Hello,

We are a consumer electronics brand and have our products made under contract. For next year we want a foldable camera quadcopter for teenagers and adults who have never flown before. We expect to sell 300,000 a year.

It has to travel in a coat pocket or small bag. Folded, with nothing taken off, it must fit in 150 x 100 x 65 mm. We want it to weigh about 100 g ready to fly. It carries no payload.

It should hover for just under 8 minutes (0.13 h) on a charge and hold its height when the sticks are released. The label will read 3.7 V, 28 W at full throttle. The battery must come out without tools, charge from a micro-USB cable, and pass UN 38.3 for air freight.

The pilot must be able to set the main camera before take-off, anywhere from level to straight down, and to switch in flight to a view of the ground below. It works with our 2.4 GHz handset to 80 m and shows its picture on a phone to 40 m.

Beginners crash. It must take a landing at 1 m/s, and a 15 N sideways push at the end of an opened arm. A rotor that hits a chair leg should survive, and the owner should be able to replace a damaged one with a small screwdriver. Use is indoors and in gardens, in dry weather.

The aircraft with its battery should cost us no more than 14 US dollars ex works. Handset and packaging are separate.

We assume a maker of the usual kind in this trade: an electronics line, a tool room, plastics and rubber moulding, stamping, die casting, turned and headed parts, and suppliers of motors, cells, cameras and connectors nearby.

Please tell us what you would propose.

## Design

**What the aircraft has to lift and survive**

The pieces add up to about 115 g: shells 33, four arms with drives 40, rotors 7, battery 22, boards and cameras 11, leads and screws 2. That is over the 100 g wanted, so I size the drives for 115 g. Each rotor then carries 0.28 N in hover.

Flight is not the hardest load on the structure. A 15 N push at a rotor 79 mm from its hinge gives 15 x 79 = 1,190 N mm. For landing I take 7 N on each of four supports, which stops 115 g from 1 m/s in about 2 mm.

**Large slow rotors on small motors**

Ideal hover power is inversely proportional to rotor diameter. A 120 mm rotor needs about 0.9 W for 0.28 N; a 55 mm one, small enough for a little motor to turn directly, needs about 2.0 W. With similar losses, that would halve the flight time. I choose 120 mm.

A brushless motor could turn such a rotor directly, but four of them need 24 power switches instead of four. The price rules that out. I take brushed coreless motors, 8 x 16 mm, 0.4 ohm, 60,000 rpm idle at 3.7 V. They give about 0.59 mN m per ampere. Hover takes an estimated 3 mN m at the rotor. Driven directly that means 5.1 A and 10 W of heat in each can. Through 5 to 1 it is about 1.0 A, or 1.3 A with friction and gear losses.

At full throttle the motor draws 1.8 A and turns at 35,000 rpm, the rotor at 7,000 rpm with 4.3 mN m. Thrust is estimated at 0.39 N a rotor, so 4 x 0.39 = 1.56 N lifts 159 g, 1.4 times the weight. The controller limits each motor to 2.3 A, or 5.5 mN m at the rotor.

**Two storeys of arms**

Each arm with its pod reaches 90 mm from its hinge. Two of them in line on one flank would need 180 mm, and 150 is allowed. Arms at one level could be about (150 - 10)/2 - 11 = 59 mm long, but their hinges would then sit in the extreme corners of nose and tail, where the lens and the battery's mouth belong.

So the front arms sit high and fold back, and the rear arms sit low and fold forward under them. Their top faces are 46.5 and 19.5 mm above the ground. Folded, a rear rotor's top is at 31.0 mm, about 2 mm under the nose, and the front arms' undersides, at 34.5 mm, close over its blades. All arms swing 118 degrees. Open, the front and rear rotor axes are 152 mm apart, so the blade tips clear each other by 31 mm.

**A motor lying in the arm**

An upright motor with its shaft is 21 mm tall, 22.8 mm with two walls. The rear arm's top is only 19.5 mm up. Raising both storeys to lift such a pod clear of the ground would use up much of the 7 mm left between the folded height of 58 mm and the limit.

The motor therefore lies along the arm. Its 9-tooth nylon pinion, module 0.3, drives a 45-tooth acetal crown gear. The pod is 14.7 mm high. A 1.48 mm stainless shaft runs in two oiled bronze bushes. Thrust lifts the gear against the lower bush, so no thrust bearing is needed. A rubber pad presses the motor into its cradle, and six slots above it let heat out.

**Blades that give way**

Each blade turns on a 2.4 mm post and can fold 120 degrees either way. At 7,000 rpm a blade of about 0.5 g, centred 30 mm from the axis, pulls outward with 0.0005 x 0.030 x 733² = 8 N, which straightens it. A knock folds it. One screw through a clamp plate releases both blades and the acetal carrier on which their posts stand. Posts in one piece with the hub, which is pressed on the shaft, could not be replaced by the owner. The carrier therefore drops over a 5 mm square on the hub, which turns it, and the screw clamps it there. The blades are polypropylene, which bends before it breaks.

**Stopping a 79 mm lever within 15 mm**

The shell wall meets an open front arm only about 15 mm from its hinge, so the 15 N push becomes roughly 80 N there. A bare 1 mm wall is a poor support for that. Behind it I put a cheek along the arm's flank, a strut to the nose screw post and a rim round the hull's corner, all about 1 mm thick. The rear arms stop on hollow columns in the belly cover, pegged into the deck above. These meet the arms only about 9 mm from the hinge, so they take about 1,190/9 = 130 N.

A sprung finger clicks into the hinge ring at each end of the swing. Its notch lies slightly beyond the stop, so the finger keeps pressing the arm home.

**Shells and tooling**

At 300,000 a year, injection moulding suits every shell and arm. ABS gives toughness and a good surface at a low price. Walls are 1.0 mm in the shells and 0.9 mm in the arms, with 1.7 mm at the arm roots. Faces have about 1 degree of draft; openings where the mould halves meet lean 3 degrees.

Diagonal arms are alike, so two arm mouldings serve four corners. The arm covers are symmetrical and fit either hand: one type carries a front leg, the other the short rear feet. The aircraft stands on the front legs and two fins under the tail.

**Battery and current path**

The cell is a bought 650 mAh pouch with its own protection board. In hover the motors are pulsed on for about 70% of the time, so the cell gives 4 x 1.3 x 0.7 + 0.4 = 4 A. With 80% of its charge used, that lasts 0.8 x 0.65/4 = 0.13 h. Full throttle takes 4 x 1.8 + 0.4 = 7.6 A, or 28 W at 3.7 V.

The cell sits in a latched case that slides out at the tail and also holds the charger. Four 3 A pins a pole carry 12 A, against 9.6 A with all motors at their limit. A small upright contact board links the battery to the flight board, so no supply leads run between them.

**Two cameras, two radios**

The nose camera tilts by hand from level to 92 degrees down, held by rubber pads on its stubs; a motor would add cost and mass. A second, fixed camera looks through the belly. Both use 24-way flat cables to a video board. The tilting cable has a loop that can pay out 16 mm where the tilt takes 10. Control has its own 2.4 GHz radio on the flight board, so it does not depend on the shorter-range video link. A barometer in foam senses height.

Motor leads leave each arm beside its hinge and end in keyed plugs.

**Assembly from below upwards**

Each arm is finished first. The hub is pressed on while the pod is still open, so that an anvil can support the shaft. Carrier and blades go on once the pod is closed. The belly cover lies in a nest and takes the cameras and rear arms. The lower shell comes down over them and four screws join the two. Boards, lens, front arms and plugs then go in from above. The top shell closes the body with six screws from below, and the battery slides in last.

**Check against the brief**

- Folded size: met, about 136 x 87 x 58 mm over lens knob, pods and stowed blades.
- Mass: missed, about 115 g against 100. Shells of 0.8 mm instead of 1.0 would save at most 0.2 x 33 = 7 g and weaken the arm stops, so I have no cheap cure and need your answer before tooling: can you accept 115 g?
- Hover time: 0.13 h by calculation; to be tested.
- Label rating: met at 3.7 V, 28 W. A freshly charged cell gives more.
- Battery: tool-free removal and micro-USB charging met. At 0.26 A charging takes at least 2.5 hours. UN 38.3 is to be tested.
- Camera: tilt met, 0 to 92 degrees. A second camera gives the ground view; switching to it in flight is to be tested.
- Height hold, 80 m control and 40 m picture: to be tested.
- Landing at 1 m/s: to be tested.
- 15 N push: to be tested. I estimate 28 MPa at the front stop against 42 MPa for the ABS. The rear stops, which take the higher force, have no such figure yet. The arm's wall at the stop and the deck beside the rear lead openings are near their limit. All three must be worked out before tooling, and thickened where the stress is too high. Pushed toward folding, an arm leaves its detent at about 35/79 = 0.4 N; whether a front leg then damages the open rear arm is to be tested.
- Rotor knocks: replacement met; one screw frees the blades and the carrier with their posts, and only the hub's short stub stays pressed on the shaft. Whether the folding blades, and the joint between carrier and hub, survive a knock is to be tested.
- Dry use: met; the vents are open and nothing is sealed.
- Cost: not costed, so the 14 US dollars are not shown to be kept; parts, moulding and assembly must be priced first. Brushed motors, shared arm mouldings, hand tilt and plugged leads serve it.

Three further weaknesses stay open. Thrust of 1.4 times the weight leaves little for wind: how much must it withstand in a garden? More would need stronger motors or less mass. The lower shell is weak until top and belly are screwed on, so arms must not be forced during assembly, and the nest must support the front arms too. Folded, the aircraft nods slightly onto its rear pods' feet, which end 3.9 mm higher than the fins; do you want them longer, so that it lies level?

design.py (build123d, millimetres) builds the pieces and their assembly, and ends with product, the parts list, where each made piece names the folder of its shop programs. Its other words: bodies: what moves as one, the first standing still; joins: how the copies of a body hold; joints: a tree, each at 0 in the pose drawn; stops: copies that meet at the end of a range; couples: gears, screws, belts and cables; followers: pushed along until they touch; cables: drawn only; order: each copy with the way it comes from, and how far; show: about six seconds of the product at work; limbs: a latch, tab or flap that bends as part of its piece; yearly: how many are made in a year; spec: the ratings, loads, sizes and flows of such a product; drives: what moves each axis; tools: tool points with their payload; balances: it walks, flies, swims or balances. Part 1 of 3:

FILE: design.py
"""Folding camera quadcopter with four geared coreless drives. The nose points to -y; right means +x."""

import functools
import math

from build123d import *


SUB = Mode.SUBTRACT
WALL = 1.0
ARM_WALL = 0.9  # of the arms and their covers
SKIN = 1.0  # wall of the sculpted shells
DRAFT = 1.0
PIN_DRAFT = 0.6  # on posts, ribs and bores
SHUT_OFF = 3  # on the edges of slots and windows, where one half of the mould shuts on the other
CORNER_R, ROOF_R, ROOT_R = 0.5, 0.4, 0.3  # inside corners: between walls, under the thin roof of an arm, and at the roots of ribs

# Thread-forming screws (diameter, length), their pilots and clearance holes
SHELL_SCREW, SMALL_SCREW = (1.7, 5), (1.4, 4)
SHELL_PILOT, SHELL_CLEAR, SMALL_PILOT, SMALL_CLEAR = 1.35, 1.95, 1.1, 1.65
DRIVER_BORE, POST_D, BOSS_D, SMALL_BOSS_D = 4.0, 5.95, 3.8, 3.5

# Body: heights over the floor, and right halves of the plans as corners (x, y, radius)
BELLY_Z, SKIRT_Z, DECK_Z, SHOULDER_Z, WAIST_Z, SEAM_Z = 5.5, 16.5, 20.5, 26, 31, 43.5
DECK_TOP, FLOOR_TOP = DECK_Z + SKIN, BELLY_Z + WALL
NOSE_Y, TAIL_Y, BELLY_FRONT = -59.7, 63, -34.05
NOSE_PLAN = [(15, NOSE_Y, 35), (40, -45.3), (40, -17.7)]
TOP_PLAN = NOSE_PLAN + [(20, 2.6, 1.5), (19, 30), (17.6, 55, 3), (13.7, 61.7, 1.8)]
CHIN_PLAN = NOSE_PLAN + [(17, 5.6)]
SHOULDER_PLAN = [(29, 40), (27, 54.5), (15.3, TAIL_Y)]
HULL_PLAN = [(16.6, BELLY_FRONT, 2.5), (19.85, 2.6), (19.3, 30), *SHOULDER_PLAN]
HOLLOW_PLAN = [*HULL_PLAN[:3], *((x, y, 2.4) for x, y in SHOULDER_PLAN)]  # inside, the shoulders' corners are round
DECK_PLAN = [(*HULL_PLAN[0][:2], 5), *HOLLOW_PLAN[1:]]  # over the deck, the front corners carry the chin and are rounder inside
UPPER_SEAM = [(3.5, SEAM_Z), (8, WAIST_Z), (24, WAIST_Z), (28, SHOULDER_Z)]  # (y, z)
LOWER_SEAM = [(24, DECK_Z), (28, SKIRT_Z)]
SHOULDER_TOP, SHOULDER_EDGE = 33, 28.5
SPINE_FOOT = 13
# Canopy rows: y, half width, half width of the spine's top, and heights of the spine, its foot, the flank, the bend and the edge
CANOPY = [(-64, 21.4, 8.5, 48.6, 47.5, 49.2, 49.4, 43), (-54, 24.7, 9.4, 49.9, 48.6, 50.1, 49.5, 43),
          (-44, 27.3, 10.4, 50.9, 49.4, 50.1, 48.8, 43), (-34, 29.2, 10.9, 51.5, 49.9, 50.0, 48.3, 43),
          (-24, 30.3, 11.1, 51.8, 50.2, 50.0, 47.9, 43), (-14, 30.5, 11.1, 51.7, 50.1, 49.8, 47.5, 43),
          (-4, 30.1, 11.1, 51.3, 49.7, 49.2, 46.9, 42.8), (6, 30, 11.1, 50.8, 49.2, 48.5, 46, 42.2),
          (16, 30, 11.1, 50.1, 48.5, 47.8, 45.1, 41.5), (26, 30, 11.1, 49.3, 47.7, 47.0, 44.3, 40.8),
          (36, 30, 11.1, 48.4, 46.8, 46.1, 43.4, 39.9), (46, 30, 11.1, 47.4, 45.8, 45.1, 42.4, 38.9),
          (56, 30, 11.1, 46.2, 44.6, 43.9, 41.2, 37.7), (66, 30, 11.1, 44.9, 43.3, 42.6, 39.9, 36.4)]
CHIN = [38.6, 36.0, 34.0, 32.9, 32.5, 32.5, 32.5, 32.5, 32.5]  # its underside at the same rows
NOTCH_X, NOTCH_Y, NOTCH_PITCH, NOTCH_L, NOTCH_DEPTH = 15.4, 12, 10.6, 6, 4.6
REST_Y, REST_L, REST_X = 11, 4.2, 22.8  # lugs on which the folded front arms lie
BUTTON_Y, BUTTON_D, BUTTON_GAP, TONGUE_W, TONGUE_ROOT = 2.7, 9, 0.5, 4, 9
TONGUE_T, TONGUE_POCKET, BUTTON_FREE = 0.9, (7, -2.9, 2.3), 0.25  # the roof is thinned round the tongue's root (wide, from, to); free travel over the switch
WINDOW_Y, WINDOW_Z, WINDOW_SLOPE = 25, 49.35, -4.9
WINDOW_PLAN = [(0.3, -11.4), (3.7, -9.3), (2.6, -8.1), (2.6, 8.1), (3.7, 9.3), (0.3, 11.4)]
WINDOW_T, WINDOW_FLANGE = 1.6, (9.4, 25, 1.0)
EYE_X, EYE_Z, LENS_KNOB, LENS_FLANGE = 17.8, 42.8, 4.6, 4.7
BEZEL_W, BEZEL_H, CHIN_LAMP_Y, CHIN_LAMP_D = 0.9, 0.4, -45, 4  # rim round the lens, and the little port under the chin
LENS_FACE = [(5, -2.4, 15), (16.5, -4.7, 8), (22.7, -4.4, 4.2), (22.7, 4.4, 4.2), (16.5, 4.7, 8), (5, 2.4, 15)]
NOSE_SCREW, TAIL_SCREW, BELLY_SCREW = (19.5, -43, 42), (9, 53, 38), (11, -27, 15.5)  # x, y, z of the seat
LEAD_WAY = (17.6, 38)  # where the rear motor leads rise through the deck
FIN_X, FIN_Y, FIN_L, FIN_Z = 12.5, 44, 12, 0  # the tail stands on these
GRILLE_PITCH, GRILLE_W, SIDE_VENTS, SIDE_VENT = 2.6, 1.3, (-23.5, -14), (4.5, 3.2)
GUIDE_H, GUIDE_END, GUIDE_FLARE = 3, 44, (2, 5.5)  # the battery's side guides and their lead-in (out, along)
STOP_RIB_T, STOP_RIB_Z, STOP_RIM_X = 1.0, 42, 9  # the ribs behind the front arms' open stops
STOP_FROM, STOP_BORE, STOP_AT = 53.3, 3.8, (17.3, 56.3)  # the columns that stop the rear arms, pegged into the deck

# Arms: origin on the pivot, z = 0 on the top face, x along the arm
ARM_L, ARM_OFFSET, ARM_W, ARM_H, ARM_SEAM, ROOT_TOP = 79, 5, 11.4, 12, -9.7, -3.2
FRONT_PIVOT, REAR_PIVOT = (21.5, -15.7, 46.5), (21.5, 48.4, 19.5)
SWEEP, FOLD = 30, 118
ARM_ELBOW, STEP_OUTER, STEP_INNER, COVER_FROM = 9, 18.3, 23.5, 22
POD_R, POD_UPPER_R, POD_CAP_R, POD_BAND, POD_TOP, POD_BOTTOM = 10.8, 10.1, 8.4, -3.5, 1.5, -13.2
VENT_FIRST, VENT_PITCH, VENT_ROW, VENT_SIZE = 13.7, 5.4, 2.5, (3.1, 2.5)
EAR_BACK, EAR_SIDE, COVER_SCREW_BACK, COVER_SEAT = 12, 7.05, 47, ARM_SEAM - 1.2
LEG_OUT, LEG_TOP_D, LEG_TIP_D, FOOT_D, FOOT_H, FOOT_OUT = 3.5, 11.4, 6.4, 2.2, 2.4, 6.5
WELL_D, WELL_DEPTH = 8.4, 0.5  # the ring sunk in the pod's cap round the shaft
RING_D, RING_BORE, CAM_R, CAM_H, HINGE_SEAT = 8.5, 6.3, 5, 1.6, -4.7
ROOT_WALL, ROOT_END, LEAD_NOTCH = 1.7, 24.5, (5.2, 8.8, 1.2)  # the root's thick walls, and the leads' way out: from, to, height
CATCH_ANGLE, CATCH_DEPTH, CATCH_LAND, CATCH_W, CATCH_T, CATCH_GAP = 180 + SWEEP, 0.55, 0.5, 7, 1.1, 0.15  # detent finger with 45 degree flanks, about 35 mN m
CATCH_PRELOAD, CAM_LEAD = 0.25, 1.3  # the nose is drawn so far into the flank that holds the arm on its stop; the cone that leads it onto the cam

# Drives
MOTOR_D, MOTOR_L, MOTOR_SHAFT, MOTOR_OUT, MOTOR_BACK, MOTOR_Z = 8, 16, 1.0, 5, 10.3, -5.4
MODULE, PINION_TEETH, CROWN_TEETH, PINION_SHIFT, BACKLASH = 0.3, 9, 45, 0.3, 0.11
PINION_L, PINION_FROM, PINION_TIP, PINION_ROOT = 3.2, 1.6, 1.68, 1.11
CROWN_INNER, CROWN_OUTER, CROWN_TIP, CROWN_ROOT = 6.65, 7.55, 1.22, 1.78  # the last two lie below the motor's axis
RATIO = CROWN_TEETH / PINION_TEETH
SHAFT_D, SHAFT_L, SHAFT_KNURL, SHAFT_CHAMFER = 1.48, 16, 2.6, 0.15
KNURL_BLANK, KNURL_D = 1.32, 1.4  # both ends are headed down to the first and knurled up to the second, so they pass the bushes untouched
PRESS, KNURL_PRESS, PILOT_PRESS, BUSH_PRESS = 0.045, 0.09, 0.02, 0.015  # interference of the pinion, over a knurl's crests, on the shank beside it, and of a bush
BUSH_BORE, BUSH_D, BUSH_L, BUSH_FLANGE, BUSH_LIP, BUSH_BOSS, BEARING_BOTTOM = 1.52, 3, 2, 4, 0.4, 6, -5.6
THRUST_PLAY, END_PLAY = 0.02, 0.05  # thrust lifts the gear against its bush; the hub is pressed on against a shim, with the shaft's end on an anvil
FRICTION_PAD = (3, 4, 2)  # rubber, squeezed 15 to 20 %
CRADLES = [VENT_FIRST + VENT_PITCH * k for k in (0.5, 1.5)]

# Rotors: heights over the arm's top face
HUB_L, HUB_W, HUB_Z, HUB_T, STEM_D, BLADE_PIVOT, BLADE_POST = 19.6, 7.2, 5.6, 1.3, 4.2, 6.2, 2.4
HUB_KEY_W, HUB_KEY_H, HUB_POST, CARRIER_TUBE = 5, 1.2, 2.7, 4  # the hub's square and screw post, and the carrier's tube round that post
BLADE_Z, EYE_T, EYE_D, PLATE_Z, PLATE_T, PLATE_RIB, PLATE_SEAT = 8, 2, 5.8, 9.1, 1.4, 1.0, 1.0
BLADE_L, BLADE_TIP_R, BLADE_SWING, PAD_WIDE_TO, PAD_POINT = 54, 2.4, 120, 6, 11
# Blade rows: span, leading and trailing edge across, their heights, thickness, camber
BLADE_ROOT = [(2, 1.8, -1.8, 0, 0, 1.3, 0.05), (6, 4.3, -4.5, 0.3, -0.6, 1.3, 0.1),
              (10, 5.7, -6.3, 1.0, -2.0, 1.2, 0.5), (14, 5.9, -7.8, 1.4, -3.1, 1.1, 0.8)]
BLADE_SPAN = [BLADE_ROOT[-1], (24, 5.6, -7.1, 0.9, -2.8, 1.05, 0.8), (34, 5.1, -6.1, 0.2, -2.5, 1.0, 0.7),
              (44, 4.4, -4.9, -0.6, -2.4, 0.95, 0.5), (55, 3.4, -3.4, -1.6, -2.6, 0.9, 0.3)]
BLADE_EDGE = 0.6

# Cameras
CAMERA_Y, CAMERA_W, CAMERA_H, CAMERA_FRONT, CAMERA_BACK, CAMERA_TILT, CAMERA_WALL = -41, 19.6, 14, 11, 5, 92, 1.1
STUB_D, LUG_FROM, LUG_TO, KNOB_D, KNOB_END, CAMERA_PIN_X, CAMERA_PIN = 5, 10.3, 12.9, 8.4, 17, 11.6, 1.6
HOOK_W, HOOK_Y, HOOK_CATCH, HOOK_TIP, HOOK_BARB = 3, 5.65, 4, 5.6, 0.5
STUB_PAD_Z = DECK_Z + STUB_D / 2 + 0.8 * FRICTION_PAD[2]  # roof of the pocket over each stub
TILT_RIB, CAMERA_WINDOW = (4.4, 6.6), (7.2, 6.9)  # the stop ribs stand on both sides of the flat cable; half width and height of their window
MODULE_W, MODULE_T, BARREL_D, BARREL_L, DOWN_CAMERA_Y = 8, 3, 6, 2, -22

# Boards: outlines, and the places of what plugs into them
BOARD_T = 0.8
FLIGHT_Z, FLIGHT_W, FLIGHT_Y = 30, 30, (-10.4, 48.5)
FLIGHT_HOLES = [(x, y) for x in (-12, 12) for y in (-7, 45.5)]
MOTOR_PLUGS = {"front right": (11.6, 3.6, 90), "front left": (-11.6, 3.6, 90), "rear right": (11.6, 38, -90), "rear left": (-11.6, 38, -90)}  # pin 1 is plus on all four
LAMP_PLUG, LINK_PLUG, VIDEO_PLUG = (-7.1, 20.7, 90), (-10.8, 20.7, -90), (-11.9, -17.6, 90)
BAROMETER, FLIGHT_AERIAL = (0, 42.5), (11, 25)
VIDEO_Z, VIDEO_W, VIDEO_Y = 26, 29, (-31.6, -12.3)
VIDEO_HOLES = [(-12, -28.5), (12, -28.5)]
NOSE_FLEX, DOWN_FLEX, VIDEO_AERIAL = (0, -28.9), (0, -24), (-7, -14.1)
FLEX_WAYS, FLEX_PITCH, FLEX_W, FLEX_T, FLEX_SOCKET = 24, 0.5, 6, 0.15, (16.5, 3, 4)  # the cable is 6 wide, and widens to its 0.5 mm pitch tail
LAMP_Y, LAMP_W, LAMP_H, LAMP_RIB_X, LAMP_LEADS = -48.8, 42, 7, 8, (2.4, 5.4)
CONTACT_X, CONTACT_Y, CONTACT_Z, CONTACT_W, CONTACT_TOP, FORK_IN = -4, -10.4, 9, 18, FLIGHT_Z - 0.2, 1.1
SWITCH_H, SWITCH_TRAVEL, HEADER_PITCH, HEADER_PIN, HEADER_BEND = 9.5, 0.25, 2.54, 0.64, 1.5
HEADER_TAIL = 1.1  # the soldered ends of both headers are clipped so far behind the contact board
SUPPLY_Y, SUPPLY_Z = CONTACT_Y + BOARD_T + HEADER_PITCH, FLIGHT_Z - 1.5 * HEADER_PITCH - HEADER_BEND  # the middle of the angled header's pins in each board
# The tongue and the roof round it give 0.37 mm a newton: the whole stroke takes 1.4 N and 15 MPa at the root, and a switch 0.25 too high is not held shut
BUTTON_PUSH = round(math.degrees(math.atan((BUTTON_FREE + SWITCH_TRAVEL) / (TONGUE_ROOT - BUTTON_Y + 1))), 1)
# JST top-entry connectors: pitch, body beyond the end pins, front, back, height, height with the plug, pin
EH, ZH = (2.5, 2.5, -2.2, 1.6, 6, 8.1, 0.64), (1.5, 1.5, -2.2, 1.3, 4.5, 5.6, 0.5)

# Battery module: origin in the middle of the front face, on the seam
PACK_Y, PACK_Z, PACK_W, PACK_BOTTOM, PACK_TOP, PACK_WALL, PACK_PLAY = -7, 14.5, 28, -6.2, 5.8, 0.9, 0.25
PACK_L, PACK_FLOOR = TAIL_Y - PACK_Y, PACK_BOTTOM + WALL
PACK_HOOKS, PACK_HOOK_X, PACK_CATCH, PACK_HOOK_TIP = (14.5, 63), PACK_W / 2 - PACK_WALL - 0.1, -1.4, -2.6
CELL_W, CELL_L, CELL_T, CELL_Y, CELL_PAD = 25, 40, 7.5, 19.5, (18, 20, 1.6)
CHARGE_W, CHARGE_Y, CHARGE_Z, USB_Y, CELL_LEADS = 25, (1.3, 17.8), -3.5, 6.8, [(CONTACT_X + x, 16.1) for x in (-2.3, 2.3)]
CHARGE_LAMP, CHARGE_LAMP_HOLE, LABEL = (3.2, 11.6), 1.8, (18, 24, 0.1)
SOCKET_Z = CHARGE_Z + BOARD_T + HEADER_PITCH
LATCH_ROOT, LATCH_BARB, LATCH_END, LATCH_W, LATCH_T, LATCH_DEPTH = 45, 59.5, PACK_L - 1.8, 12, 1.5, 1.0  # about 3.5 N on the pad free it
LATCH_STOP, LATCH_LIFT, PULL_LIP = 61.2, 4.8, 1.7  # a rib of the lid ends the lift 0.4 short of the cell; the lip stands so far below the belly
LATCH_UNDER = PACK_FLOOR - LATCH_T
BARO_PAD, BARO_HOLE, BARO_CAP, PAD_R = (10, 10, 2), 4, (10, 10, 1.5), 1


def tan(degrees):
    return math.tan(math.radians(degrees))


def polar(radius, degrees):
    return radius * math.cos(math.radians(degrees)), radius * math.sin(math.radians(degrees))


def both(half):
    """A whole plan from its right half."""
    return half + [(-p[0], *p[1:]) for p in reversed(half)]


def oblong(x0, x1, y0, y1, radius=0):
    (x0, x1), (y0, y1) = sorted((x0, x1)), sorted((y0, y1))
    return [(x, y, radius) if radius else (x, y) for x, y in ((x0, y0), (x1, y0), (x1, y1), (x0, y1))]


def outline(corners, z=0, inset=0):
    """The closed line at height z through anticlockwise corners (x, y) or (x, y, radius), moved inward by inset."""
    points, arcs, edges = [Vector(p[0], p[1], z) for p in corners], [], []
    for k, corner in enumerate(corners):
        a = (points[k] - points[k - 1]).normalized()
        b = (points[(k + 1) % len(points)] - points[k]).normalized()
        turn = math.atan2(a.cross(b).Z, a.dot(b))
        tip = points[k] + Vector(-a.Y - b.Y, a.X + b.X) * (inset / (1 + a.dot(b)))
        radius = max(corner[2] - inset * math.copysign(1, turn), 0.2) if len(corner) > 2 else 0
        reach = radius * math.tan(abs(turn) / 2)
        arcs.append((tip - a * reach, tip + (b - a).normalized() * (radius / math.cos(turn / 2) - radius), tip + b * reach))
    for arc, following in zip(arcs, arcs[1:] + arcs[:1]):
        if arc[0] != arc[2]:
            edges.append(Edge.make_three_point_arc(*arc))
        edges.append(Edge.make_line(arc[2], following[0]))
    return Wire(edges)


def prism(corners, z0, z1, lean=0.0, inset=0.0, true_at=None):
    """A plan drawn from z0 to z1. It is true at z0 or true_at, and narrows upward by the angle lean."""
    at = z0 if true_at is None else true_at
    if not lean:
        return Solid.extrude(Face(outline(corners, z0, inset)), (0, 0, z1 - z0))
    return Solid.make_loft([outline(corners, z, inset + (z - at) * tan(lean)) for z in sorted((z0, z1))], ruled=True)


def block(x0, x1, y0, y1, z0, z1, radius=0):
    return prism(oblong(x0, x1, y0, y1, radius), z0, z1)


def rib(x0, x1, y0, y1, root, tip, draft=PIN_DRAFT):
    """A rib or slot that has its sizes at the tip and widens toward its root."""
    return prism(oblong(x0, x1, y0, y1), root, tip, math.copysign(draft, tip - root), true_at=tip)


def eased(room, side, radius=CORNER_R):
    """A hollow with the edges of its floor (-1) or its roof (1) rounded."""
    return room.fillet(radius, room.faces().sort_by(Axis.Z)[-1 if side > 0 else 0].edges())


def creases(solid, least=50):
    """The edges at which two faces meet by at least that angle."""
    faces = {}
    for face in solid.faces():
        for edge in face.edges():
            faces.setdefault(edge, []).append(face)
    return ShapeList(e for e, at in faces.items() if len(at) == 2 and at[0].normal_at(e @ 0.5).get_angle(at[1].normal_at(e @ 0.5)) > least)


def cove(room, run, radius=CORNER_R):
    """The strip that rounds a run of edges of a sculpted hollow; its rims sink 0.02 into the walls."""
    sections, count = [], 3 + int(run.length / 1.5)
    walls = [face for face in room.faces() if set(face.edges()) & set(run.edges())]
    for at in (run @ ((k + 0.1) / (count - 0.8)) for k in range(count)):
        a, b = sorted((face.normal_at(at) for face in sorted(walls, key=lambda face: face.distance_to(at))[:2]), key=lambda normal: normal.Z)
        middle, centre = (a + b).normalized(), at - (a + b) * ((radius - 0.02) / (1 + a.dot(b)))
        arc, back = [centre + way * radius for way in (a, middle, b)], at + middle * 0.3
        sections.append(Wire([Edge.make_three_point_arc(*arc), Edge.make_line(arc[2], back), Edge.make_line(back, arc[0])]))
    return Solid.make_loft(sections)


def level(edges, z):
    """Those that lie at that height."""
    return [e for e in edges if all(abs((e @ t).Z - z) < 0.001 for t in (0, 0.5, 1))]


def rooted(ribs, floor):
    """Ribs with a radius all round their roots on a floor."""
    slab = block(-60, 60, -80, 80, floor - 0.6, floor)
    whole = slab.fuse(*ribs).solid()
    roots = [edge for wire in whole.faces().filter_by(Plane.XY).filter_by_position(Axis.Z, floor - 0.01, floor + 0.01)[0].inner_wires() for edge in wire.edges()]
    return (whole.fillet(ROOT_R, roots) - slab).solids()


def peg(x, y, d, root, tip, draft=PIN_DRAFT):
    """A round post or hole that has the diameter d at the tip and widens toward its root."""
    length, plane = abs(tip - root), Plane((x, y, root), (1, 0, 0), (0, 0, tip - root))
    if not draft:
        return Solid.make_cylinder(d / 2, length, plane)
    return Solid.make_cone(d / 2 + length * tan(draft), d / 2, length, plane)


def rod(d, x0, x1, y=0.0, z=0.0):
    """A cylinder along x."""
    return Solid.make_cylinder(d / 2, abs(x1 - x0), Plane((min(x0, x1), y, z), (0, 0.6, 0.8), (1, 0, 0)))


def across(profile, x0, x1):
    """A side profile (y, z) drawn from x0 to x1."""
    return Solid.extrude(Face(Wire.make_polygon([(x0, y, z) for y, z in profile])), (x1 - x0, 0, 0))


def under(seam):
    """All that lies below a stepped seam."""
    return across([(-120, -30), (-120, seam[0][1]), *seam, (120, seam[-1][1]), (120, -30)], -90, 90)


def pair(*solids):
    """The solids and their mirror images on the other side of the body."""
    return [s for solid in solids for s in (solid, solid.mirror(Plane.YZ))]


def clipped(solids, body):
    """Bosses and ribs, ended inside a curved wall."""
    return (Compound(solids[0].fuse(*solids[1:]).solids()) & body).solids()


def screw_post(x, y, seat, floor):
    """A hollow post from the outside of a floor up to the boss that its screw goes into: the post, and its holes."""
    return peg(x, y, POST_D, floor + 0.5, seat + 0.6), [
        peg(x, y, DRIVER_BORE, floor - 3, seat - WALL), peg(x, y, SHELL_CLEAR, seat - 2, seat + 1, 0), peg(x, y, BOSS_D + 0.2, seat + 1, seat, 8)]


def screw_boss(x, y, seat, roof):
    """The boss that hangs from a roof onto such a post, and its pilot hole."""
    return peg(x, y, BOSS_D, roof, seat), peg(x, y, SHELL_PILOT - 0.04, seat - 1, seat + SHELL_SCREW[1] - WALL + 0.7)


# ---------------------------------------------------------------- hinges
FRONT_HINGE = Location(FRONT_PIVOT, -SWEEP)
REAR_HINGE = Location((-REAR_PIVOT[0], *REAR_PIVOT[1:]), 180 - SWEEP)
ARM_INNER, ARM_OUTER = -ARM_OFFSET + ARM_W / 2, -ARM_OFFSET - ARM_W / 2
ARM_PLAN = [(-1.9, -3.1), (ARM_ELBOW, ARM_OUTER), (ARM_L - 6, ARM_OUTER), (ARM_L - 6, ARM_INNER), (0, ARM_INNER)]


def hinge_slot():
    """The room that an arm's root sweeps; its two ends are the stops."""
    folded = [Vector(x, ARM_INNER).rotate(Axis.Z, FOLD) for x in (34, 0)]
    corners = [*ARM_PLAN[:2], (30, ARM_OUTER), (30, 30), *[(p.X, p.Y) for p in folded]]
    return prism(corners, ARM_SEAM - 0.2, 3, -SHUT_OFF, -0.02).fuse(peg(0, 0, 2 * CAM_R + 0.5, 3, ARM_SEAM - 0.2)).clean()


def hinge_post(floor):
    post, holes = screw_post(0, 0, HINGE_SEAT, floor)
    return [post, peg(0, 0, RING_D, floor + 0.5, ARM_SEAM - 0.05)], holes


def catch_plan(play=0.0):
    """The nose of the detent finger; with play, the notch that it drops into."""
    tip, back = CAM_R - CATCH_DEPTH - play, CAM_R + 0.5
    half = CATCH_LAND / 2 + back - tip
    return [(tip, -CATCH_LAND / 2), (back, -half), (back, half), (tip, CATCH_LAND / 2)]


def catch_notches(play=0.05):
    """Each notch lies a little beyond its stop, so that the nose stays on one flank and presses the arm home."""
    beyond = math.degrees((CATCH_PRELOAD + play) / CAM_R)
    return [prism(catch_plan(play), ARM_SEAM - 1, ROOT_TOP).rotate(Axis.Z, a) for a in (CATCH_ANGLE + beyond, CATCH_ANGLE - FOLD - beyond)]


def hinge_boss(roof):
    """What hangs over a hinge: the screw boss, the ribs that keep the ring down, and the springy detent finger."""
    boss, pilot = screw_boss(0, 0, HINGE_SEAT, roof)
    tip, face = ARM_SEAM + 0.15, CAM_R + CATCH_GAP
    lead = [(CAM_R + 0.1, tip), (CAM_R + 1, tip), (CAM_R + 1, roof), (CAM_R - 1, roof), (CAM_R - 1, tip + 1.1)]
    nose = prism(catch_plan(), roof, tip, -PIN_DRAFT, true_at=tip) & across(lead, -3, 3).rotate(Axis.Z, -90)
    parts = [rib(-0.6, 0.6, -4, 4, roof, ROOT_TOP + 0.05), rib(face, face + CATCH_T, -CATCH_W / 2, CATCH_W / 2, roof, tip), nose]
    return [boss, *(p.rotate(Axis.Z, CATCH_ANGLE) for p in parts)], pilot


# ---------------------------------------------------------------- top shell
def spine_height(y):
    return next(a[3] + (b[3] - a[3]) * (y - a[0]) / (b[0] - a[0]) for a, b in zip(CANOPY, CANOPY[1:]) if a[0] <= y <= b[0])


def canopy_section(row, inset):
    y, half, top, spine, low, flank, bend, edge = row
    half, top, foot, spine = half - 1.05 * inset, top - 0.3 * inset, SPINE_FOOT - 0.3 * inset, spine - inset
    edges = [Edge.make_three_point_arc((-top, y, spine - 0.35), (0, y, spine), (top, y, spine - 0.35))]
    for s in (1, -1):
        arch = [(s * foot, y, low - inset), (s * (foot + half) / 2, y, flank - inset), (s * (half - 0.3), y, bend - 0.8 * inset), (s * half, y, edge)]
        edges += [Edge.make_line((s * top, y, spine - 0.35), arch[0]), Edge.make_bezier(*arch), Edge.make_line(arch[-1], (s * half, y, DECK_Z - inset))]
    return Wire([*edges, Edge.make_line((half, y, DECK_Z - inset), (-half, y, DECK_Z - inset))])


@functools.cache
def top_body(inset=0.0):
    """Canopy, waist and rear shoulders as one solid; with an inset, the room inside."""
    low = SHOULDER_Z - 2 - inset
    canopy = (Solid.make_loft([canopy_section(row, inset) for row in CANOPY]) & prism(both(TOP_PLAN), low, 56, DRAFT, inset, SEAM_Z)).solid()
    if inset == SKIN:  # the roof runs into the tail wall, the flanks and the nose wall by a radius
        rim = creases(canopy, 60).filter_by_position(Axis.Z, SEAM_Z - 3, 56)
        flank, spine = rim.filter_by_position(Axis.X, SPINE_FOOT, 40), rim.filter_by_position(Axis.X, -8, 8)
        canopy = canopy.cut(*pair(*(cove(canopy, run) for run in Wire.combine(flank))), *(cove(canopy, run) for run in Wire.combine(spine)))
    plan = both([(16.4, 27), *SHOULDER_PLAN])
    walls = Solid.make_loft([outline(plan, z, inset + more) for z, more in ((low + 0.5, -0.04), (27.5, 0.03), (34, 2.6))], ruled=True)
    slope = [(30, 20), (30, SHOULDER_EDGE - 0.3 - 1.1 * inset), (19, SHOULDER_TOP - 1.05 * inset)]
    roof = Solid.extrude(Face(Wire.make_polygon([(x, 0, z) for x, z in both(slope)])), (0, 70, 0))
    shoulders = (walls & roof).solid()
    if inset == SKIN:
        shoulders = shoulders.fillet(CORNER_R, creases(shoulders, 44).filter_by_position(Axis.Z, SHOULDER_EDGE, 56).filter_by_position(Axis.Y, 30, 60))
    notches = [rib(NOTCH_X - inset, 26, y - inset, y + NOTCH_L + inset, 56, spine_height(y + NOTCH_L / 2) - NOTCH_DEPTH - inset)
               for y in (NOTCH_Y + k * NOTCH_PITCH for k in range(3))]
    return canopy.fuse(shoulders).cut(*pair(*notches)).solid()


def lens_opening(grow=0.0):
    """The goggle-shaped opening, drawn through the nose wall."""
    shape = prism(both(LENS_FACE), 0, 60, inset=-grow).moved(Location((0, -48, EYE_Z), (90, 0, 0)))
    return shape - prism(both(CHIN_PLAN), 30, 56, inset=SKIN + 0.25 + grow)


def lens_bezel():
    """The raised rim round that opening; each shell carries its part."""
    shape = prism(both(LENS_FACE), 0, 20, inset=-BEZEL_W).moved(Location((0, -48, EYE_Z), (90, 0, 0)))
    return (shape & prism(both(CHIN_PLAN), 30, 56, inset=-BEZEL_H)) - prism(both(CHIN_PLAN), 29, 57, inset=0.7)


WINDOW_PLACE = Location((0, WINDOW_Y, WINDOW_Z), (WINDOW_SLOPE, 0, 0))


def make_top_shell():
    hinge, hinge_pilot = hinge_boss(8)
    bosses = [screw_boss(*seat, 54)[0] for seat in (NOSE_SCREW, TAIL_SCREW)]
    lamp_rib = rib(LAMP_RIB_X - 0.5, LAMP_RIB_X + 0.5, LAMP_Y - 3, LAMP_Y + 2, 54, EYE_Z + LAMP_H / 2 + 0.1)
    seat = block(-WINDOW_FLANGE[0] / 2 - 0.4, WINDOW_FLANGE[0] / 2 + 0.4, -WINDOW_FLANGE[1] / 2 - 0.4, WINDOW_FLANGE[1] / 2 + 0.4, -WINDOW_T, 3, 2.4)
    inside = [*pair(*(p.moved(FRONT_HINGE) for p in hinge), *bosses, lamp_rib), seat.moved(WINDOW_PLACE),
              peg(0, BUTTON_Y, 2.6, 54, FLIGHT_Z + BOARD_T + SWITCH_H + BUTTON_FREE)]
    button_z = spine_height(BUTTON_Y)
    with BuildPart() as shell:
        add([top_body(), lens_bezel()])
        add(pair(rib(19.2, REST_X, REST_Y, REST_Y + REST_L, WAIST_Z, FRONT_PIVOT[2] - ARM_H - 0.5)))
        add([top_body(SKIN), under(UPPER_SEAM), lens_opening()], mode=SUB)
        add(clipped(inside, top_body(SKIN / 2)))
        add(pair(hinge_pilot.moved(FRONT_HINGE)), mode=SUB)
        add(clipped(pair(*(peg(x, y, SHELL_PILOT, z - 1, 54, 0) for x, y, z in (NOSE_SCREW, TAIL_SCREW))), top_body(SKIN - 0.15)), mode=SUB)  # cored up to the roof
        add(prism(both(WINDOW_PLAN), -3, 3, -6, -0.12, -WINDOW_T).moved(WINDOW_PLACE), mode=SUB)
        wide, start, end = TONGUE_POCKET
        add(prism(oblong(-wide / 2, wide / 2, start, end, 1), -SKIN - 0.3, -TONGUE_T, 30, true_at=-TONGUE_T).moved(Location((0, TONGUE_ROOT, spine_height(TONGUE_ROOT)), (-4, 0, 0))), mode=SUB)
        with BuildSketch(Plane((0, BUTTON_Y, button_z - 3))):  # the slit that frees the power button on its tongue
            for grow, mode in ((BUTTON_GAP, Mode.ADD), (0, SUB)):
                Circle(BUTTON_D / 2 + grow, mode=mode)
                Rectangle(TONGUE_W + 2 * grow, TONGUE_ROOT - BUTTON_Y, align=(Align.CENTER, Align.MIN), mode=mode)
            with Locations((0, TONGUE_ROOT - BUTTON_Y)), GridLocations(TONGUE_W + BUTTON_GAP, 1, 2, 1):
                Circle(BUTTON_GAP / 2)
        extrude(amount=5, mode=SUB)
        with BuildSketch(Plane((0, BUTTON_Y, button_z - 0.25), (1, 0, 0), (0, 0.05, 1))):  # power symbol sunk in the button
            Circle(3.2)
            Circle(2.5, mode=SUB)
            Rectangle(2.8, 4, align=(Align.CENTER, Align.MAX), mode=SUB)
            with Locations((0, -1.2)):
                SlotOverall(3.8, 0.7, rotation=90)
        extrude(amount=2, mode=SUB)
    return shell.part


def make_light_window():
    wide, long, thick = WINDOW_FLANGE
    with BuildPart() as window:
        with BuildSketch(Plane.XY.offset(-WINDOW_T)):
            RectangleRounded(wide, long, 2)
        extrude(amount=-thick)
        add(prism(both(WINDOW_PLAN), -WINDOW_T, 0))
    return window.part


def make_nose_lens():
    plan = both(CHIN_PLAN)
    face = prism(both(LENS_FACE), 0, 20, inset=0.13).moved(Location((0, -48, EYE_Z), (90, 0, 0)))
    with BuildPart() as lens:
        add((face & prism(plan, 30, 56, inset=0.05)) - prism(plan, 29, 57, inset=SKIN + 0.15))
        add(block(-5.5, 5.5, NOSE_Y + SKIN + 0.15, NOSE_Y + SKIN + 1.2, EYE_Z - 3.8, EYE_Z + LENS_FLANGE))  # drops in behind the nose wall
        with Locations(Location((0, NOSE_Y + 0.5, EYE_Z), (90, 0, 0))):
            Cone(LENS_KNOB / 2, LENS_KNOB / 2 - 0.15, 2.4, align=(Align.CENTER, Align.CENTER, Align.MIN))
        fillet(lens.faces().sort_by(Axis.Y)[0].edges(), 0.6)
        add(peg(0, 0, 2, -3, 0.7, 2).moved(Location((0, NOSE_Y, EYE_Z), (90, 0, 0))), mode=SUB)
    return lens.part


# ---------------------------------------------------------------- lower shell and belly cover
def chin_section(row, bottom, inset):
    y, half, bottom = row[0], row[1] - 1.05 * inset, bottom + 1.02 * inset
    top = SEAM_Z + 3 + inset
    edges = [Edge.make_line((-SPINE_FOOT, y, bottom), (SPINE_FOOT, y, bottom)), Edge.make_line((half, y, top), (-half, y, top))]
    for s in (1, -1):
        arch = [(s * SPINE_FOOT, y, bottom), (s * (0.2 * SPINE_FOOT + 0.8 * half), y, bottom), (s * (half - 0.3), y, bottom + 2.2), (s * half, y, SEAM_Z + 0.5)]
        edges += [Edge.make_bezier(*arch), Edge.make_line(arch[-1], (s * half, y, top))]
    return Wire(edges)


def hull(z0, z1, inset=0.0, lean=-DRAFT, true_at=SHOULDER_Z):
    return prism(both(HULL_PLAN), z0, z1, lean, inset, true_at)


def hollow(z0, z1, inset, side=-1, lean=-DRAFT, true_at=SHOULDER_Z, plan=HOLLOW_PLAN):
    """The room inside the hull, rounded at its floor (-1) or its roof (1)."""
    return eased(prism(both(plan), z0, z1, lean, inset, true_at), side)


@functools.cache
def chin_body(inset=0.0):
    """The underside of the nose; with an inset, the room inside."""
    loft = Solid.make_loft([chin_section(row, bottom, inset) for row, bottom in zip(CANOPY, CHIN)])
    return (loft & prism(both(CHIN_PLAN), 28, 52, -DRAFT, inset, SEAM_Z)).solid()


def camera_window():
    return rib(-CAMERA_WINDOW[0], CAMERA_WINDOW[0], BELLY_FRONT - 2, BELLY_FRONT + 2.2, DECK_Z - 1, DECK_Z + CAMERA_WINDOW[1], SHUT_OFF)


def front_slots():
    return pair(hinge_slot().moved(FRONT_HINGE))


def stop_ribs():
    """What backs a front arm's open stop: a cheek along the arm's flank, a strut from its elbow to the nose post, and a rim round the hull's corner."""
    floor, half, hinge = CHIN[4] - 1, STOP_RIB_T / 2, Location(FRONT_PIVOT[:2], -SWEEP)
    cheek = rib(-ARM_ELBOW, 2 * ARM_ELBOW, ARM_OUTER - STOP_RIB_T - 0.2, ARM_OUTER + 0.1, floor, STOP_RIB_Z).moved(hinge)
    start = (hinge * Pos(ARM_ELBOW + half, ARM_OUTER - half)).position
    run = Vector(NOSE_SCREW[:2]) - start
    strut = rib(0, run.length, -half, half, floor, STOP_RIB_Z).moved(Location(start, math.degrees(math.atan2(run.Y, run.X))))
    corner = [(STOP_RIM_X, CAMERA_Y), (FRONT_PIVOT[0], CAMERA_Y), *(tuple((hinge * Pos(x, ARM_OUTER - half)).position)[:2] for x in (ARM_ELBOW, -ARM_ELBOW))]
    rim = prism(both(HULL_PLAN), floor, STOP_RIB_Z, PIN_DRAFT, -0.25, STOP_RIB_Z) & prism(corner, floor, STOP_RIB_Z, PIN_DRAFT)
    return cheek.fuse(strut, rim).clean()


def make_lower_shell():
    post, post_holes = hinge_post(CHIN[4] - FRONT_PIVOT[2])
    nose_post, nose_holes = screw_post(*NOSE_SCREW, CHIN[3])
    tail_post, tail_holes = screw_post(*TAIL_SCREW, DECK_Z)
    hinge, hinge_pilot = hinge_boss(DECK_Z + 0.5 - REAR_PIVOT[2])
    belly_boss, belly_pilot = screw_boss(*BELLY_SCREW, DECK_Z + 0.5)
    lamp_rib = rib(LAMP_RIB_X - 0.6, LAMP_RIB_X + 0.6, LAMP_Y - 3.5, LAMP_Y + 2.7, CHIN[3], SEAM_Z) - block(0, 12, LAMP_Y - BOARD_T - 0.1, LAMP_Y + 0.1, EYE_Z - LAMP_H / 2 + 1.2, 50)
    lens_rib = rib(3, 4, NOSE_Y + SKIN + 1.35, NOSE_Y + SKIN + 5, CHIN[3], EYE_Z)
    inside = pair(*(p.moved(FRONT_HINGE) for p in post), lamp_rib, lens_rib)
    side = PACK_W / 2 + PACK_PLAY
    chin_room = chin_body(SKIN).fillet(CORNER_R, creases(chin_body(SKIN), 60).filter_by_position(Axis.Z, WAIST_Z, SEAM_Z))
    ribs = pair(stop_ribs())
    chin_room = chin_room.cut(*ribs, *pair(nose_post)).solid()
    on_ribs = creases(chin_room).filter_by(lambda edge: Compound(ribs).distance_to(edge @ 0.5) < 0.01)
    chin_room = chin_room.fillet(CORNER_R, [edge for edge in on_ribs if abs((edge @ 0.5).X) > STOP_RIM_X and (edge @ 0.5).Z < STOP_RIB_Z - 1])  # their roots
    with BuildPart() as shell:
        add([chin_body(), hull(SKIRT_Z, SEAM_Z + 2)])
        fillet(creases(shell.part).filter_by_position(Axis.Z, CHIN[4], CHIN[3] + 0.1).filter_by_position(Axis.Y, BELLY_FRONT - 1, 0), CORNER_R)  # where the chin grows out of the hull
        add([lens_bezel(), peg(0, CHIN_LAMP_Y, CHIN_LAMP_D, CHIN[2] + 0.7, CHIN[2] - 1, 10)])
        add(pair(rib(LUG_FROM, LUG_TO, CAMERA_Y - KNOB_D / 2, BELLY_FRONT + 0.6, CHIN[2] + 1, DECK_Z)))  # camera brackets
        add([chin_room, hollow(DECK_TOP, SEAM_Z + 4, SKIN, plan=DECK_PLAN), *front_slots()], mode=SUB)
        add(under(UPPER_SEAM), mode=Mode.INTERSECT)
        add([under(LOWER_SEAM), hollow(SKIRT_Z - 1, DECK_Z, WALL + 0.2, 1, PIN_DRAFT, DECK_Z)], mode=SUB)
        add([camera_window(), lens_opening(), rod(STUB_D + 0.1, -15, 15, CAMERA_Y, DECK_Z), rib(-side, side, 56, 66, SKIRT_Z - 1, DECK_Z)], mode=SUB)
        add(pair(rib(LUG_FROM - 1, LUG_TO + 1, CAMERA_Y - FRICTION_PAD[1] / 2 - 0.1, CAMERA_Y + FRICTION_PAD[1] / 2 + 0.1, DECK_Z, STUB_PAD_Z)), mode=SUB)
        add(clipped(inside, chin_body(SKIN / 2)))
        add(pair(*(p.moved(REAR_HINGE) for p in hinge), tail_post, belly_boss,
                 peg(*STOP_AT, STOP_BORE - 0.15, DECK_Z + 0.5, DECK_Z - 2), peg(*STOP_AT, STOP_BORE - 1.15, DECK_Z - 2, DECK_Z - 2.5, 45)))
        for holes, z in ((FLIGHT_HOLES, FLIGHT_Z), (VIDEO_HOLES, VIDEO_Z)):
            add([peg(x, y, SMALL_BOSS_D, DECK_Z + 0.5, z) for x, y in holes])
            add([peg(x, y, SMALL_PILOT - 0.03, z + 1, z + BOARD_T - SMALL_SCREW[1] - 0.6) for x, y in holes], mode=SUB)
        add([*pair(peg(VIDEO_W / 2 - 5.5, VIDEO_Y[1] - 1.5, 2, DECK_Z + 0.5, VIDEO_Z)), peg(0, BUTTON_Y, 2, DECK_Z + 0.5, FLIGHT_Z)])  # props, one under the switch
        add(pair(*(p.moved(FRONT_HINGE) for p in post_holes), *nose_holes, *tail_holes, hinge_pilot.moved(REAR_HINGE), belly_pilot), mode=SUB)
        add(peg(0, CHIN_LAMP_Y, CHIN_LAMP_D - 2, CHIN[2] - 2, CHIN[2] + 2, 0), mode=SUB)
        with BuildSketch(Plane.XY.offset(DECK_Z - 0.2)):  # ways through the deck
            with Locations(*((s * LEAD_WAY[0], LEAD_WAY[1]) for s in (1, -1))):
                RectangleRounded(6.6, 9, 2)  # rear motor leads, with their plugs
            with Locations((0, CONTACT_Y)):
                Rectangle(2 * CAMERA_WINDOW[0] + 1, CONTACT_Y - BELLY_FRONT - 1.8, align=(Align.CENTER, Align.MAX))  # both flat cables
            with Locations((CONTACT_X, CONTACT_Y + BOARD_T / 2)):
                Rectangle(CONTACT_W + 0.8, BOARD_T + 0.8)  # the contact board comes down through this with its header
                Rectangle(4 * HEADER_PITCH + 1, 9.6, align=(Align.CENTER, Align.MIN))
                Rectangle(4 * HEADER_PITCH + 1, BOARD_T / 2 + HEADER_TAIL + 0.5, align=(Align.CENTER, Align.MAX))  # and with the pins' soldered ends
            with Locations((0, 22.6)), GridLocations(14, 19, 2, 2):
                RectangleRounded(12, 17, 2)  # cooling air
            with Locations((0, -19.5)), GridLocations(24.6, 1, 2, 1):
                RectangleRounded(5, 7, 2)
            with Locations((0, 50.5)):
                RectangleRounded(9, 16, 2)
            with Locations((9, -1)):
                RectangleRounded(10, 6, 2)
        extrude(amount=WALL + 0.4, mode=SUB)
    return shell.part


def rear_slots():
    return pair(hinge_slot().moved(REAR_HINGE))


def pack_mouth():
    """The battery's way in, flared at the tail, and the notch for its latch."""
    side, sill = PACK_W / 2 + PACK_PLAY + 0.05, PACK_Z + PACK_BOTTOM - 0.2
    flared = both([(side - 0.9, 58), (side, TAIL_Y - 1.5), (side, 66)])
    return [prism(flared, sill, DECK_Z + 1, -SHUT_OFF),
            rib(-LATCH_W / 2 - 2.4, LATCH_W / 2 + 2.4, PACK_Y + LATCH_BARB + 1.6, 66, PACK_Z, BELLY_Z - 0.2, SHUT_OFF)]


def side_vents():
    long, high = SIDE_VENT
    return pair(*(rib(15.4, 20, y - long / 2, y + long / 2, BELLY_Z - 1, BELLY_Z + high, SHUT_OFF) for y in SIDE_VENTS))


def make_belly_cover():
    post, post_holes = hinge_post(BELLY_Z - REAR_PIVOT[2])
    front_post, front_holes = screw_post(*BELLY_SCREW, BELLY_Z)
    side, rail, root = PACK_W / 2 + PACK_PLAY + 0.05, PACK_Z + PACK_BOTTOM - 0.15, BELLY_Z + 0.5
    sill, (out, along) = PACK_Y + LATCH_BARB + 0.15, GUIDE_FLARE
    guide = [(side, PACK_Y - 1), (side + WALL, PACK_Y - 1), (side + WALL, GUIDE_END - along - 0.2), (side + out + 0.9, GUIDE_END - 0.4), (side + out, GUIDE_END), (side, GUIDE_END - along)]
    column = rib(side, 22.2, STOP_FROM, TAIL_Y + 1, root, DECK_Z - 0.05) & hull(root, SKIRT_Z, WALL / 2).fuse(hollow(SKIRT_Z, DECK_Z - 0.02, WALL + 0.3, 1, PIN_DRAFT, SKIRT_Z))
    with BuildPart() as cover:
        add(hull(BELLY_Z, DECK_Z + 1))
        chamfer(cover.faces().sort_by(Axis.Z)[0].edges(), 0.5)
        with BuildSketch(Plane.YZ.offset(LUG_FROM), mode=Mode.PRIVATE) as lug:
            with Locations((CAMERA_Y, DECK_Z)):
                Circle(KNOB_D / 2)
                Rectangle(BELLY_FRONT + 0.6 - CAMERA_Y, KNOB_D, align=(Align.MIN, Align.CENTER))
        add(pair(Solid.extrude(lug.sketch.face(), (4, 0, 0)) & rib(LUG_FROM + 0.05, LUG_TO - 0.05, -50, -30, DECK_Z + 1, DECK_Z - 5)))
        add(under(LOWER_SEAM), mode=Mode.INTERSECT)
        add([hollow(FLOOR_TOP, DECK_Z + 2, WALL), rod(STUB_D + 0.1, -15, 15, CAMERA_Y, DECK_Z)], mode=SUB)
        add(pair(*rooted([rib(9.5, 10.5, PACK_Y + 1.5, TAIL_Y - 2.2, root, rail),  # rail and guide of the battery, and its stop
                          prism(guide, root, rail + GUIDE_H, PIN_DRAFT, true_at=rail + GUIDE_H), rib(10.5, side + 1.5, PACK_Y - 1.55, PACK_Y - 0.15, root, rail + GUIDE_H + 1)], FLOOR_TOP)))
        add(rib(-10, 10, sill, sill + 1.3, root, PACK_Z + LATCH_UNDER - 0.15))  # the latch drops in before this sill
        add(pair(column))
        add([*rear_slots(), pack_mouth()[0], *pair(peg(*STOP_AT, STOP_BORE - 0.28, DECK_Z, FLOOR_TOP), peg(*STOP_AT, STOP_BORE - 0.2, DECK_Z, DECK_Z - 0.4, 35))], mode=SUB)
        add(pair(*rooted([*(p.moved(REAR_HINGE) for p in post), front_post], FLOOR_TOP)))
        add(pair(rib(side + 1, 18.2, PACK_Y - 1.4, PACK_Y - 0.4, root, rail + GUIDE_H),  # ties the stop to the wall
                 rib(BELLY_SCREW[0] - 0.6, BELLY_SCREW[0] + 0.6, BELLY_FRONT + 0.7, BELLY_SCREW[1] - 2.5, root, BELLY_SCREW[2])))  # backs the camera's lug
        for x in (CONTACT_X + s * (CONTACT_W / 2 - FORK_IN) for s in (1, -1)):  # forks of the contact board, with a lead-in
            front, back, top = CONTACT_Y - 0.1, CONTACT_Y + BOARD_T + 0.1, PACK_Z + 1.5
            add(rib(x - 0.55, x + 0.55, CONTACT_Y - 2.8, CONTACT_Y + BOARD_T + 1.8, root, top))
            add(across([(front, CONTACT_Z - 0.4), (back, CONTACT_Z - 0.4), (back + 0.08, top - 1.2), (back + 0.8, top + 0.1), (front - 0.8, top + 0.1), (front - 0.08, top - 1.2)], x - 1, x + 1), mode=SUB)
        add(prism(oblong(-1, 1, -1, 1), root, FLOOR_TOP + 1.6, inset=-MODULE_W / 2 - 0.1).moved(Pos(0, DOWN_CAMERA_Y)))
        add(block(-MODULE_W / 2 - 0.12, MODULE_W / 2 + 0.12, DOWN_CAMERA_Y - MODULE_W / 2 - 0.12, DOWN_CAMERA_Y + MODULE_W / 2 + 0.12, FLOOR_TOP, 12), mode=SUB)
        add(peg(0, DOWN_CAMERA_Y, BARREL_D + 2.4, root, BELLY_Z - 1.5, 5))
        add(peg(0, DOWN_CAMERA_Y, BARREL_D + 0.25, BELLY_Z - 2, FLOOR_TOP + 1, 0), mode=SUB)
        add(pair(across([(FIN_Y, root), (FIN_Y + FIN_L - 4, FIN_Z), (FIN_Y + FIN_L - 1, FIN_Z), (FIN_Y + FIN_L, root)], 0, 20) & rib(FIN_X - 0.6, FIN_X + 0.6, 30, 70, root + 1, -1)))
        add([*pair(*(p.moved(REAR_HINGE) for p in post_holes), *front_holes), pack_mouth()[1], *side_vents()], mode=SUB)
        add(pair(peg(*TAIL_SCREW[:2], DRIVER_BORE + 0.2, BELLY_Z - 0.2, PACK_Z, 0)), mode=SUB)  # the driver reaches the top shell's rear screws
        with BuildSketch(Plane.XY.offset(BELLY_Z - 0.2)):  # vents
            for y, length, pitch, count in ((-3.5, 23, GRILLE_PITCH, 7), (29, 22, GRILLE_PITCH, 7), (-30.2, 4, GRILLE_PITCH, 5), (-20, 7.4, 6 * GRILLE_PITCH, 2)):
                with Locations((0, y)), GridLocations(pitch, 1, count, 1):
                    SlotOverall(length, GRILLE_W, rotation=90)
            with Locations(*((0, y) for y in (-19.5, -2.5, 4.5, 24, 31))), GridLocations(24.6, 1, 2, 1):
                SlotOverall(5, GRILLE_W, rotation=90)
            with Locations((0, 10.6)):
                SlotOverall(11, 1.8)
            with Locations((0, 13.5)), GridLocations(24.6, 1, 2, 1):
                Circle(1)
        extrude(amount=WALL + CORNER_R + 0.25, mode=SUB)
    return cover.part


# ---------------------------------------------------------------- arms
ROTOR = (ARM_L, -ARM_OFFSET)
COVER_SCREWS = [(-EAR_BACK, EAR_SIDE), (-EAR_BACK, -EAR_SIDE), (-COVER_SCREW_BACK, 0)]  # from the rotor's axis


def turned(profile, x=0.0, y=0.0):
    """A profile (r, z) revolved about an upright axis."""
    return Solid.revolve(Face(Wire.make_polygon([(r, 0, z) for r, z in profile])), 360, Axis.Z).moved(Pos(x, y))


@functools.cache
def arm_body(inset=0.0):
    """Root, beam and pod as one solid; with an inset, the channel inside."""
    low = ARM_SEAM - inset
    plan = prism(ARM_PLAN, low, 1, DRAFT, inset, ARM_SEAM)
    ramp = [[(outer + 1.3 * inset, ARM_OUTER - 1), (ARM_L, ARM_OUTER - 1), (ARM_L, ARM_INNER + 1), (inner + 1.3 * inset, ARM_INNER + 1)]
            for outer, inner in ((STEP_OUTER - 2.2, STEP_INNER - 1.8), (STEP_OUTER - 0.7, STEP_INNER + 0.7))]
    beam = Solid.make_loft([outline(ramp[0], ROOT_TOP - 0.5 - inset), outline(ramp[1], -inset)], ruled=True)
    side = beam.fuse(block(-5, ARM_L, -15, 5, low - 1, ROOT_TOP - inset)).clean()
    pod = turned([(0, low), (POD_R - inset, low), (POD_R - 0.12 - inset, POD_BAND - inset), (POD_UPPER_R - inset, POD_BAND - inset),
                  (POD_UPPER_R - 0.1 - inset, 0.6 - inset), (POD_CAP_R + 0.2 - inset, 0.6 - inset), (POD_CAP_R - inset, POD_TOP - inset), (0, POD_TOP - inset)], *ROTOR)
    if inset == ARM_WALL:  # the channel's roof and the steps inside the pod are rounded
        plan = eased(prism(ARM_PLAN, low, -inset, DRAFT, inset, ARM_SEAM), 1, ROOF_R)
        pod = pod.fillet(ROOF_R, [ShapeList(level(pod.edges(), z - inset)).sort_by(SortBy.LENGTH)[-1] for z in (POD_BAND, 0.6, POD_TOP)])
    return (plan & side).fuse(pod).clean().solid()

def arm_channel():
    """The hollow of an arm; in the root it narrows to a way for the leads between thick walls."""
    inner, outer, start = ARM_INNER - ROOT_WALL, ARM_OUTER + ROOT_WALL, LEAD_NOTCH[0] + 0.8
    way = [(start, inner - 3.6), (ARM_ELBOW + 2, outer), (ROOT_END + 1, outer), (ROOT_END + 1, inner), (ARM_ELBOW + 4, inner), (ARM_ELBOW + 1, inner - 1.4), (start, inner - 1.4)]
    room = eased(prism(way, ARM_SEAM - 1, ROOT_TOP - ROOT_WALL, DRAFT, true_at=ARM_SEAM), 1).fuse(
        prism(oblong(STEP_INNER - 2, ROOT_END + 1, outer, inner), ARM_SEAM - 1, 0, DRAFT, true_at=ARM_SEAM), prism(oblong(ROOT_END, 2 * ARM_L, -30, 30), ARM_SEAM - 2, 3, DRAFT))
    return arm_body(ARM_WALL) & room.clean()


def lead_notch():
    start, end, high = LEAD_NOTCH
    return block(start, end, -2, high, 0, ROOT_WALL + 5, high - 0.1).moved(Location((0, ARM_INNER + 3, ARM_SEAM), (90, 0, 0)))


def arm(hand):
    x, y = ROTOR
    bosses = [(x + a, y + b) for a, b in COVER_SCREWS]
    with BuildPart() as part:
        add(arm_body())
        add(peg(x, y, 2 * POD_R + 1.4, -0.5, 0.3, 0) & block(x - 13, x - 7, y - 5.2, y + 5.2, -1, 1))  # collar where the beam meets the pod
        add(rib(x + POD_UPPER_R - 0.6, x + POD_R + 0.3, y - 1.6, y + 1.6, ARM_SEAM, -0.6))
        add([peg(x + a, y + b, 1.9, POD_BAND - 0.5, -0.4, 2) for a, b in (polar(POD_UPPER_R - 0.6, t) for t in (-50, 50, -125, 125))])
        ears = oblong(x - EAR_BACK - SMALL_BOSS_D / 2, x - EAR_BACK + SMALL_BOSS_D / 2, y - EAR_SIDE - SMALL_BOSS_D / 2, y + EAR_SIDE + SMALL_BOSS_D / 2, 1.7)
        add(Solid.make_loft([outline(ears, z, inset) for z, inset in ((ARM_SEAM, 0), (-5, 0.1), (-2.6, 0.95))], ruled=True))  # screw ears
        add([peg(0, 0, RING_D - 0.15, ARM_SEAM, ROOT_TOP), turned([(0, ARM_SEAM), (CAM_R, ARM_SEAM), (CAM_R, ARM_SEAM + CAM_H), (CAM_R - 0.9, ARM_SEAM + CAM_H + CAM_LEAD), (0, ARM_SEAM + CAM_H + CAM_LEAD)])])
        swept = [(0, 0), *(polar(3 * CAM_R, CATCH_ANGLE + a) for a in (-FOLD - 18, -FOLD / 2, 18))]
        add(peg(0, 0, 2 * CAM_R - 0.2, ARM_SEAM, ROOT_TOP) - prism(swept, ARM_SEAM - 1, 0, -DRAFT))  # the ring is thin only where the detent's nose passes
        add(arm_channel(), mode=SUB)
        add(catch_notches(), mode=SUB)
        add([peg(x, y, BUSH_BOSS, POD_TOP - 0.5, BEARING_BOTTOM), peg(x, y, WELL_D + 0.6, POD_TOP - 0.7, POD_TOP - ARM_WALL - WELL_DEPTH, 40), peg(*bosses[2], SMALL_BOSS_D, -0.5, ARM_SEAM)])
        add(turned([(BUSH_BOSS / 2, POD_TOP - WELL_DEPTH), (WELL_D / 2 - 0.1, POD_TOP - WELL_DEPTH), (WELL_D / 2, POD_TOP + 0.1), (BUSH_BOSS / 2 - 0.1, POD_TOP + 0.1)], x, y), mode=SUB)
        for back in CRADLES:
            add(rib(x - back - 0.45, x - back + 0.45, y - 4.9, y + 4.9, -0.5, MOTOR_Z))
        for back in (MOTOR_BACK - 0.6, MOTOR_BACK + MOTOR_L + 0.6):  # the can lies between these
            add(block(x - back - 0.5, x - back + 0.5, y - 4.9, y + 4.9, -0.7, MOTOR_Z + 2.2))
        add(rod(MOTOR_D, x - CRADLES[1] - 1, x - CRADLES[0] + 1, y, MOTOR_Z), mode=SUB)
        add([peg(0, 0, RING_BORE - 0.15, ARM_SEAM - 1, ROOT_TOP + 0.5), peg(0, 0, RING_BORE - 0.1, ARM_SEAM - 0.1, ARM_SEAM + 0.4, 40), lead_notch(),
             peg(x, y, SHAFT_D + 0.7, BEARING_BOTTOM, POD_TOP, 0),
             *(peg(x, y, BUSH_D - BUSH_PRESS, face + way, face - way * (BUSH_L + 0.2), 0) for face, way in ((POD_TOP, 1), (BEARING_BOTTOM, -1))),
             *(peg(*at, SMALL_PILOT - 0.03, ARM_SEAM - 1, ARM_SEAM + SMALL_SCREW[1] - 0.4) for at in bosses)], mode=SUB)
        with BuildSketch(Plane.XY.offset(-ARM_WALL - 0.3)):  # cooling holes over the motor
            with Locations((x - VENT_FIRST - VENT_PITCH, y)), GridLocations(VENT_PITCH, 2 * VENT_ROW, 3, 2):
                SlotOverall(*VENT_SIZE)
        extrude(amount=3, mode=SUB)
        if hand < 0:
            mirror(about=Plane.XZ, mode=Mode.REPLACE)
    return part.part


def make_arm_a():
    return arm(1)


def make_arm_b():
    return arm(-1)


@functools.cache
def cover_body(inset=0.0):
    """The tray under an arm, about the rotor's axis; with an inset, its hollow."""
    top, start = ARM_SEAM + inset, COVER_FROM - ARM_L
    beam = Solid.make_loft([outline(oblong(x + 1.8 * inset, -5, -half + inset, half - inset), z)
                            for x, half, z in ((start + 3, ARM_W / 2 - 0.1, -ARM_H + inset), (start, ARM_W / 2, top))], ruled=True)
    return beam.fuse(turned([(0, top), (POD_R - inset, top), (POD_R - 0.1 - inset, POD_BOTTOM + 0.5 + inset), (POD_R - 0.6 - inset, POD_BOTTOM + inset), (0, POD_BOTTOM + inset)])).clean().solid()


def leg_body(inset=0.0):
    top, tip = POD_BOTTOM + 0.3 + 2 * inset, -FRONT_PIVOT[2] + inset
    return turned([(0, top), (LEG_TOP_D / 2 - inset, top), (LEG_TIP_D / 2 - inset, tip + 0.4), (LEG_TIP_D / 2 - 0.4 - inset, tip), (0, tip)], LEG_OUT)
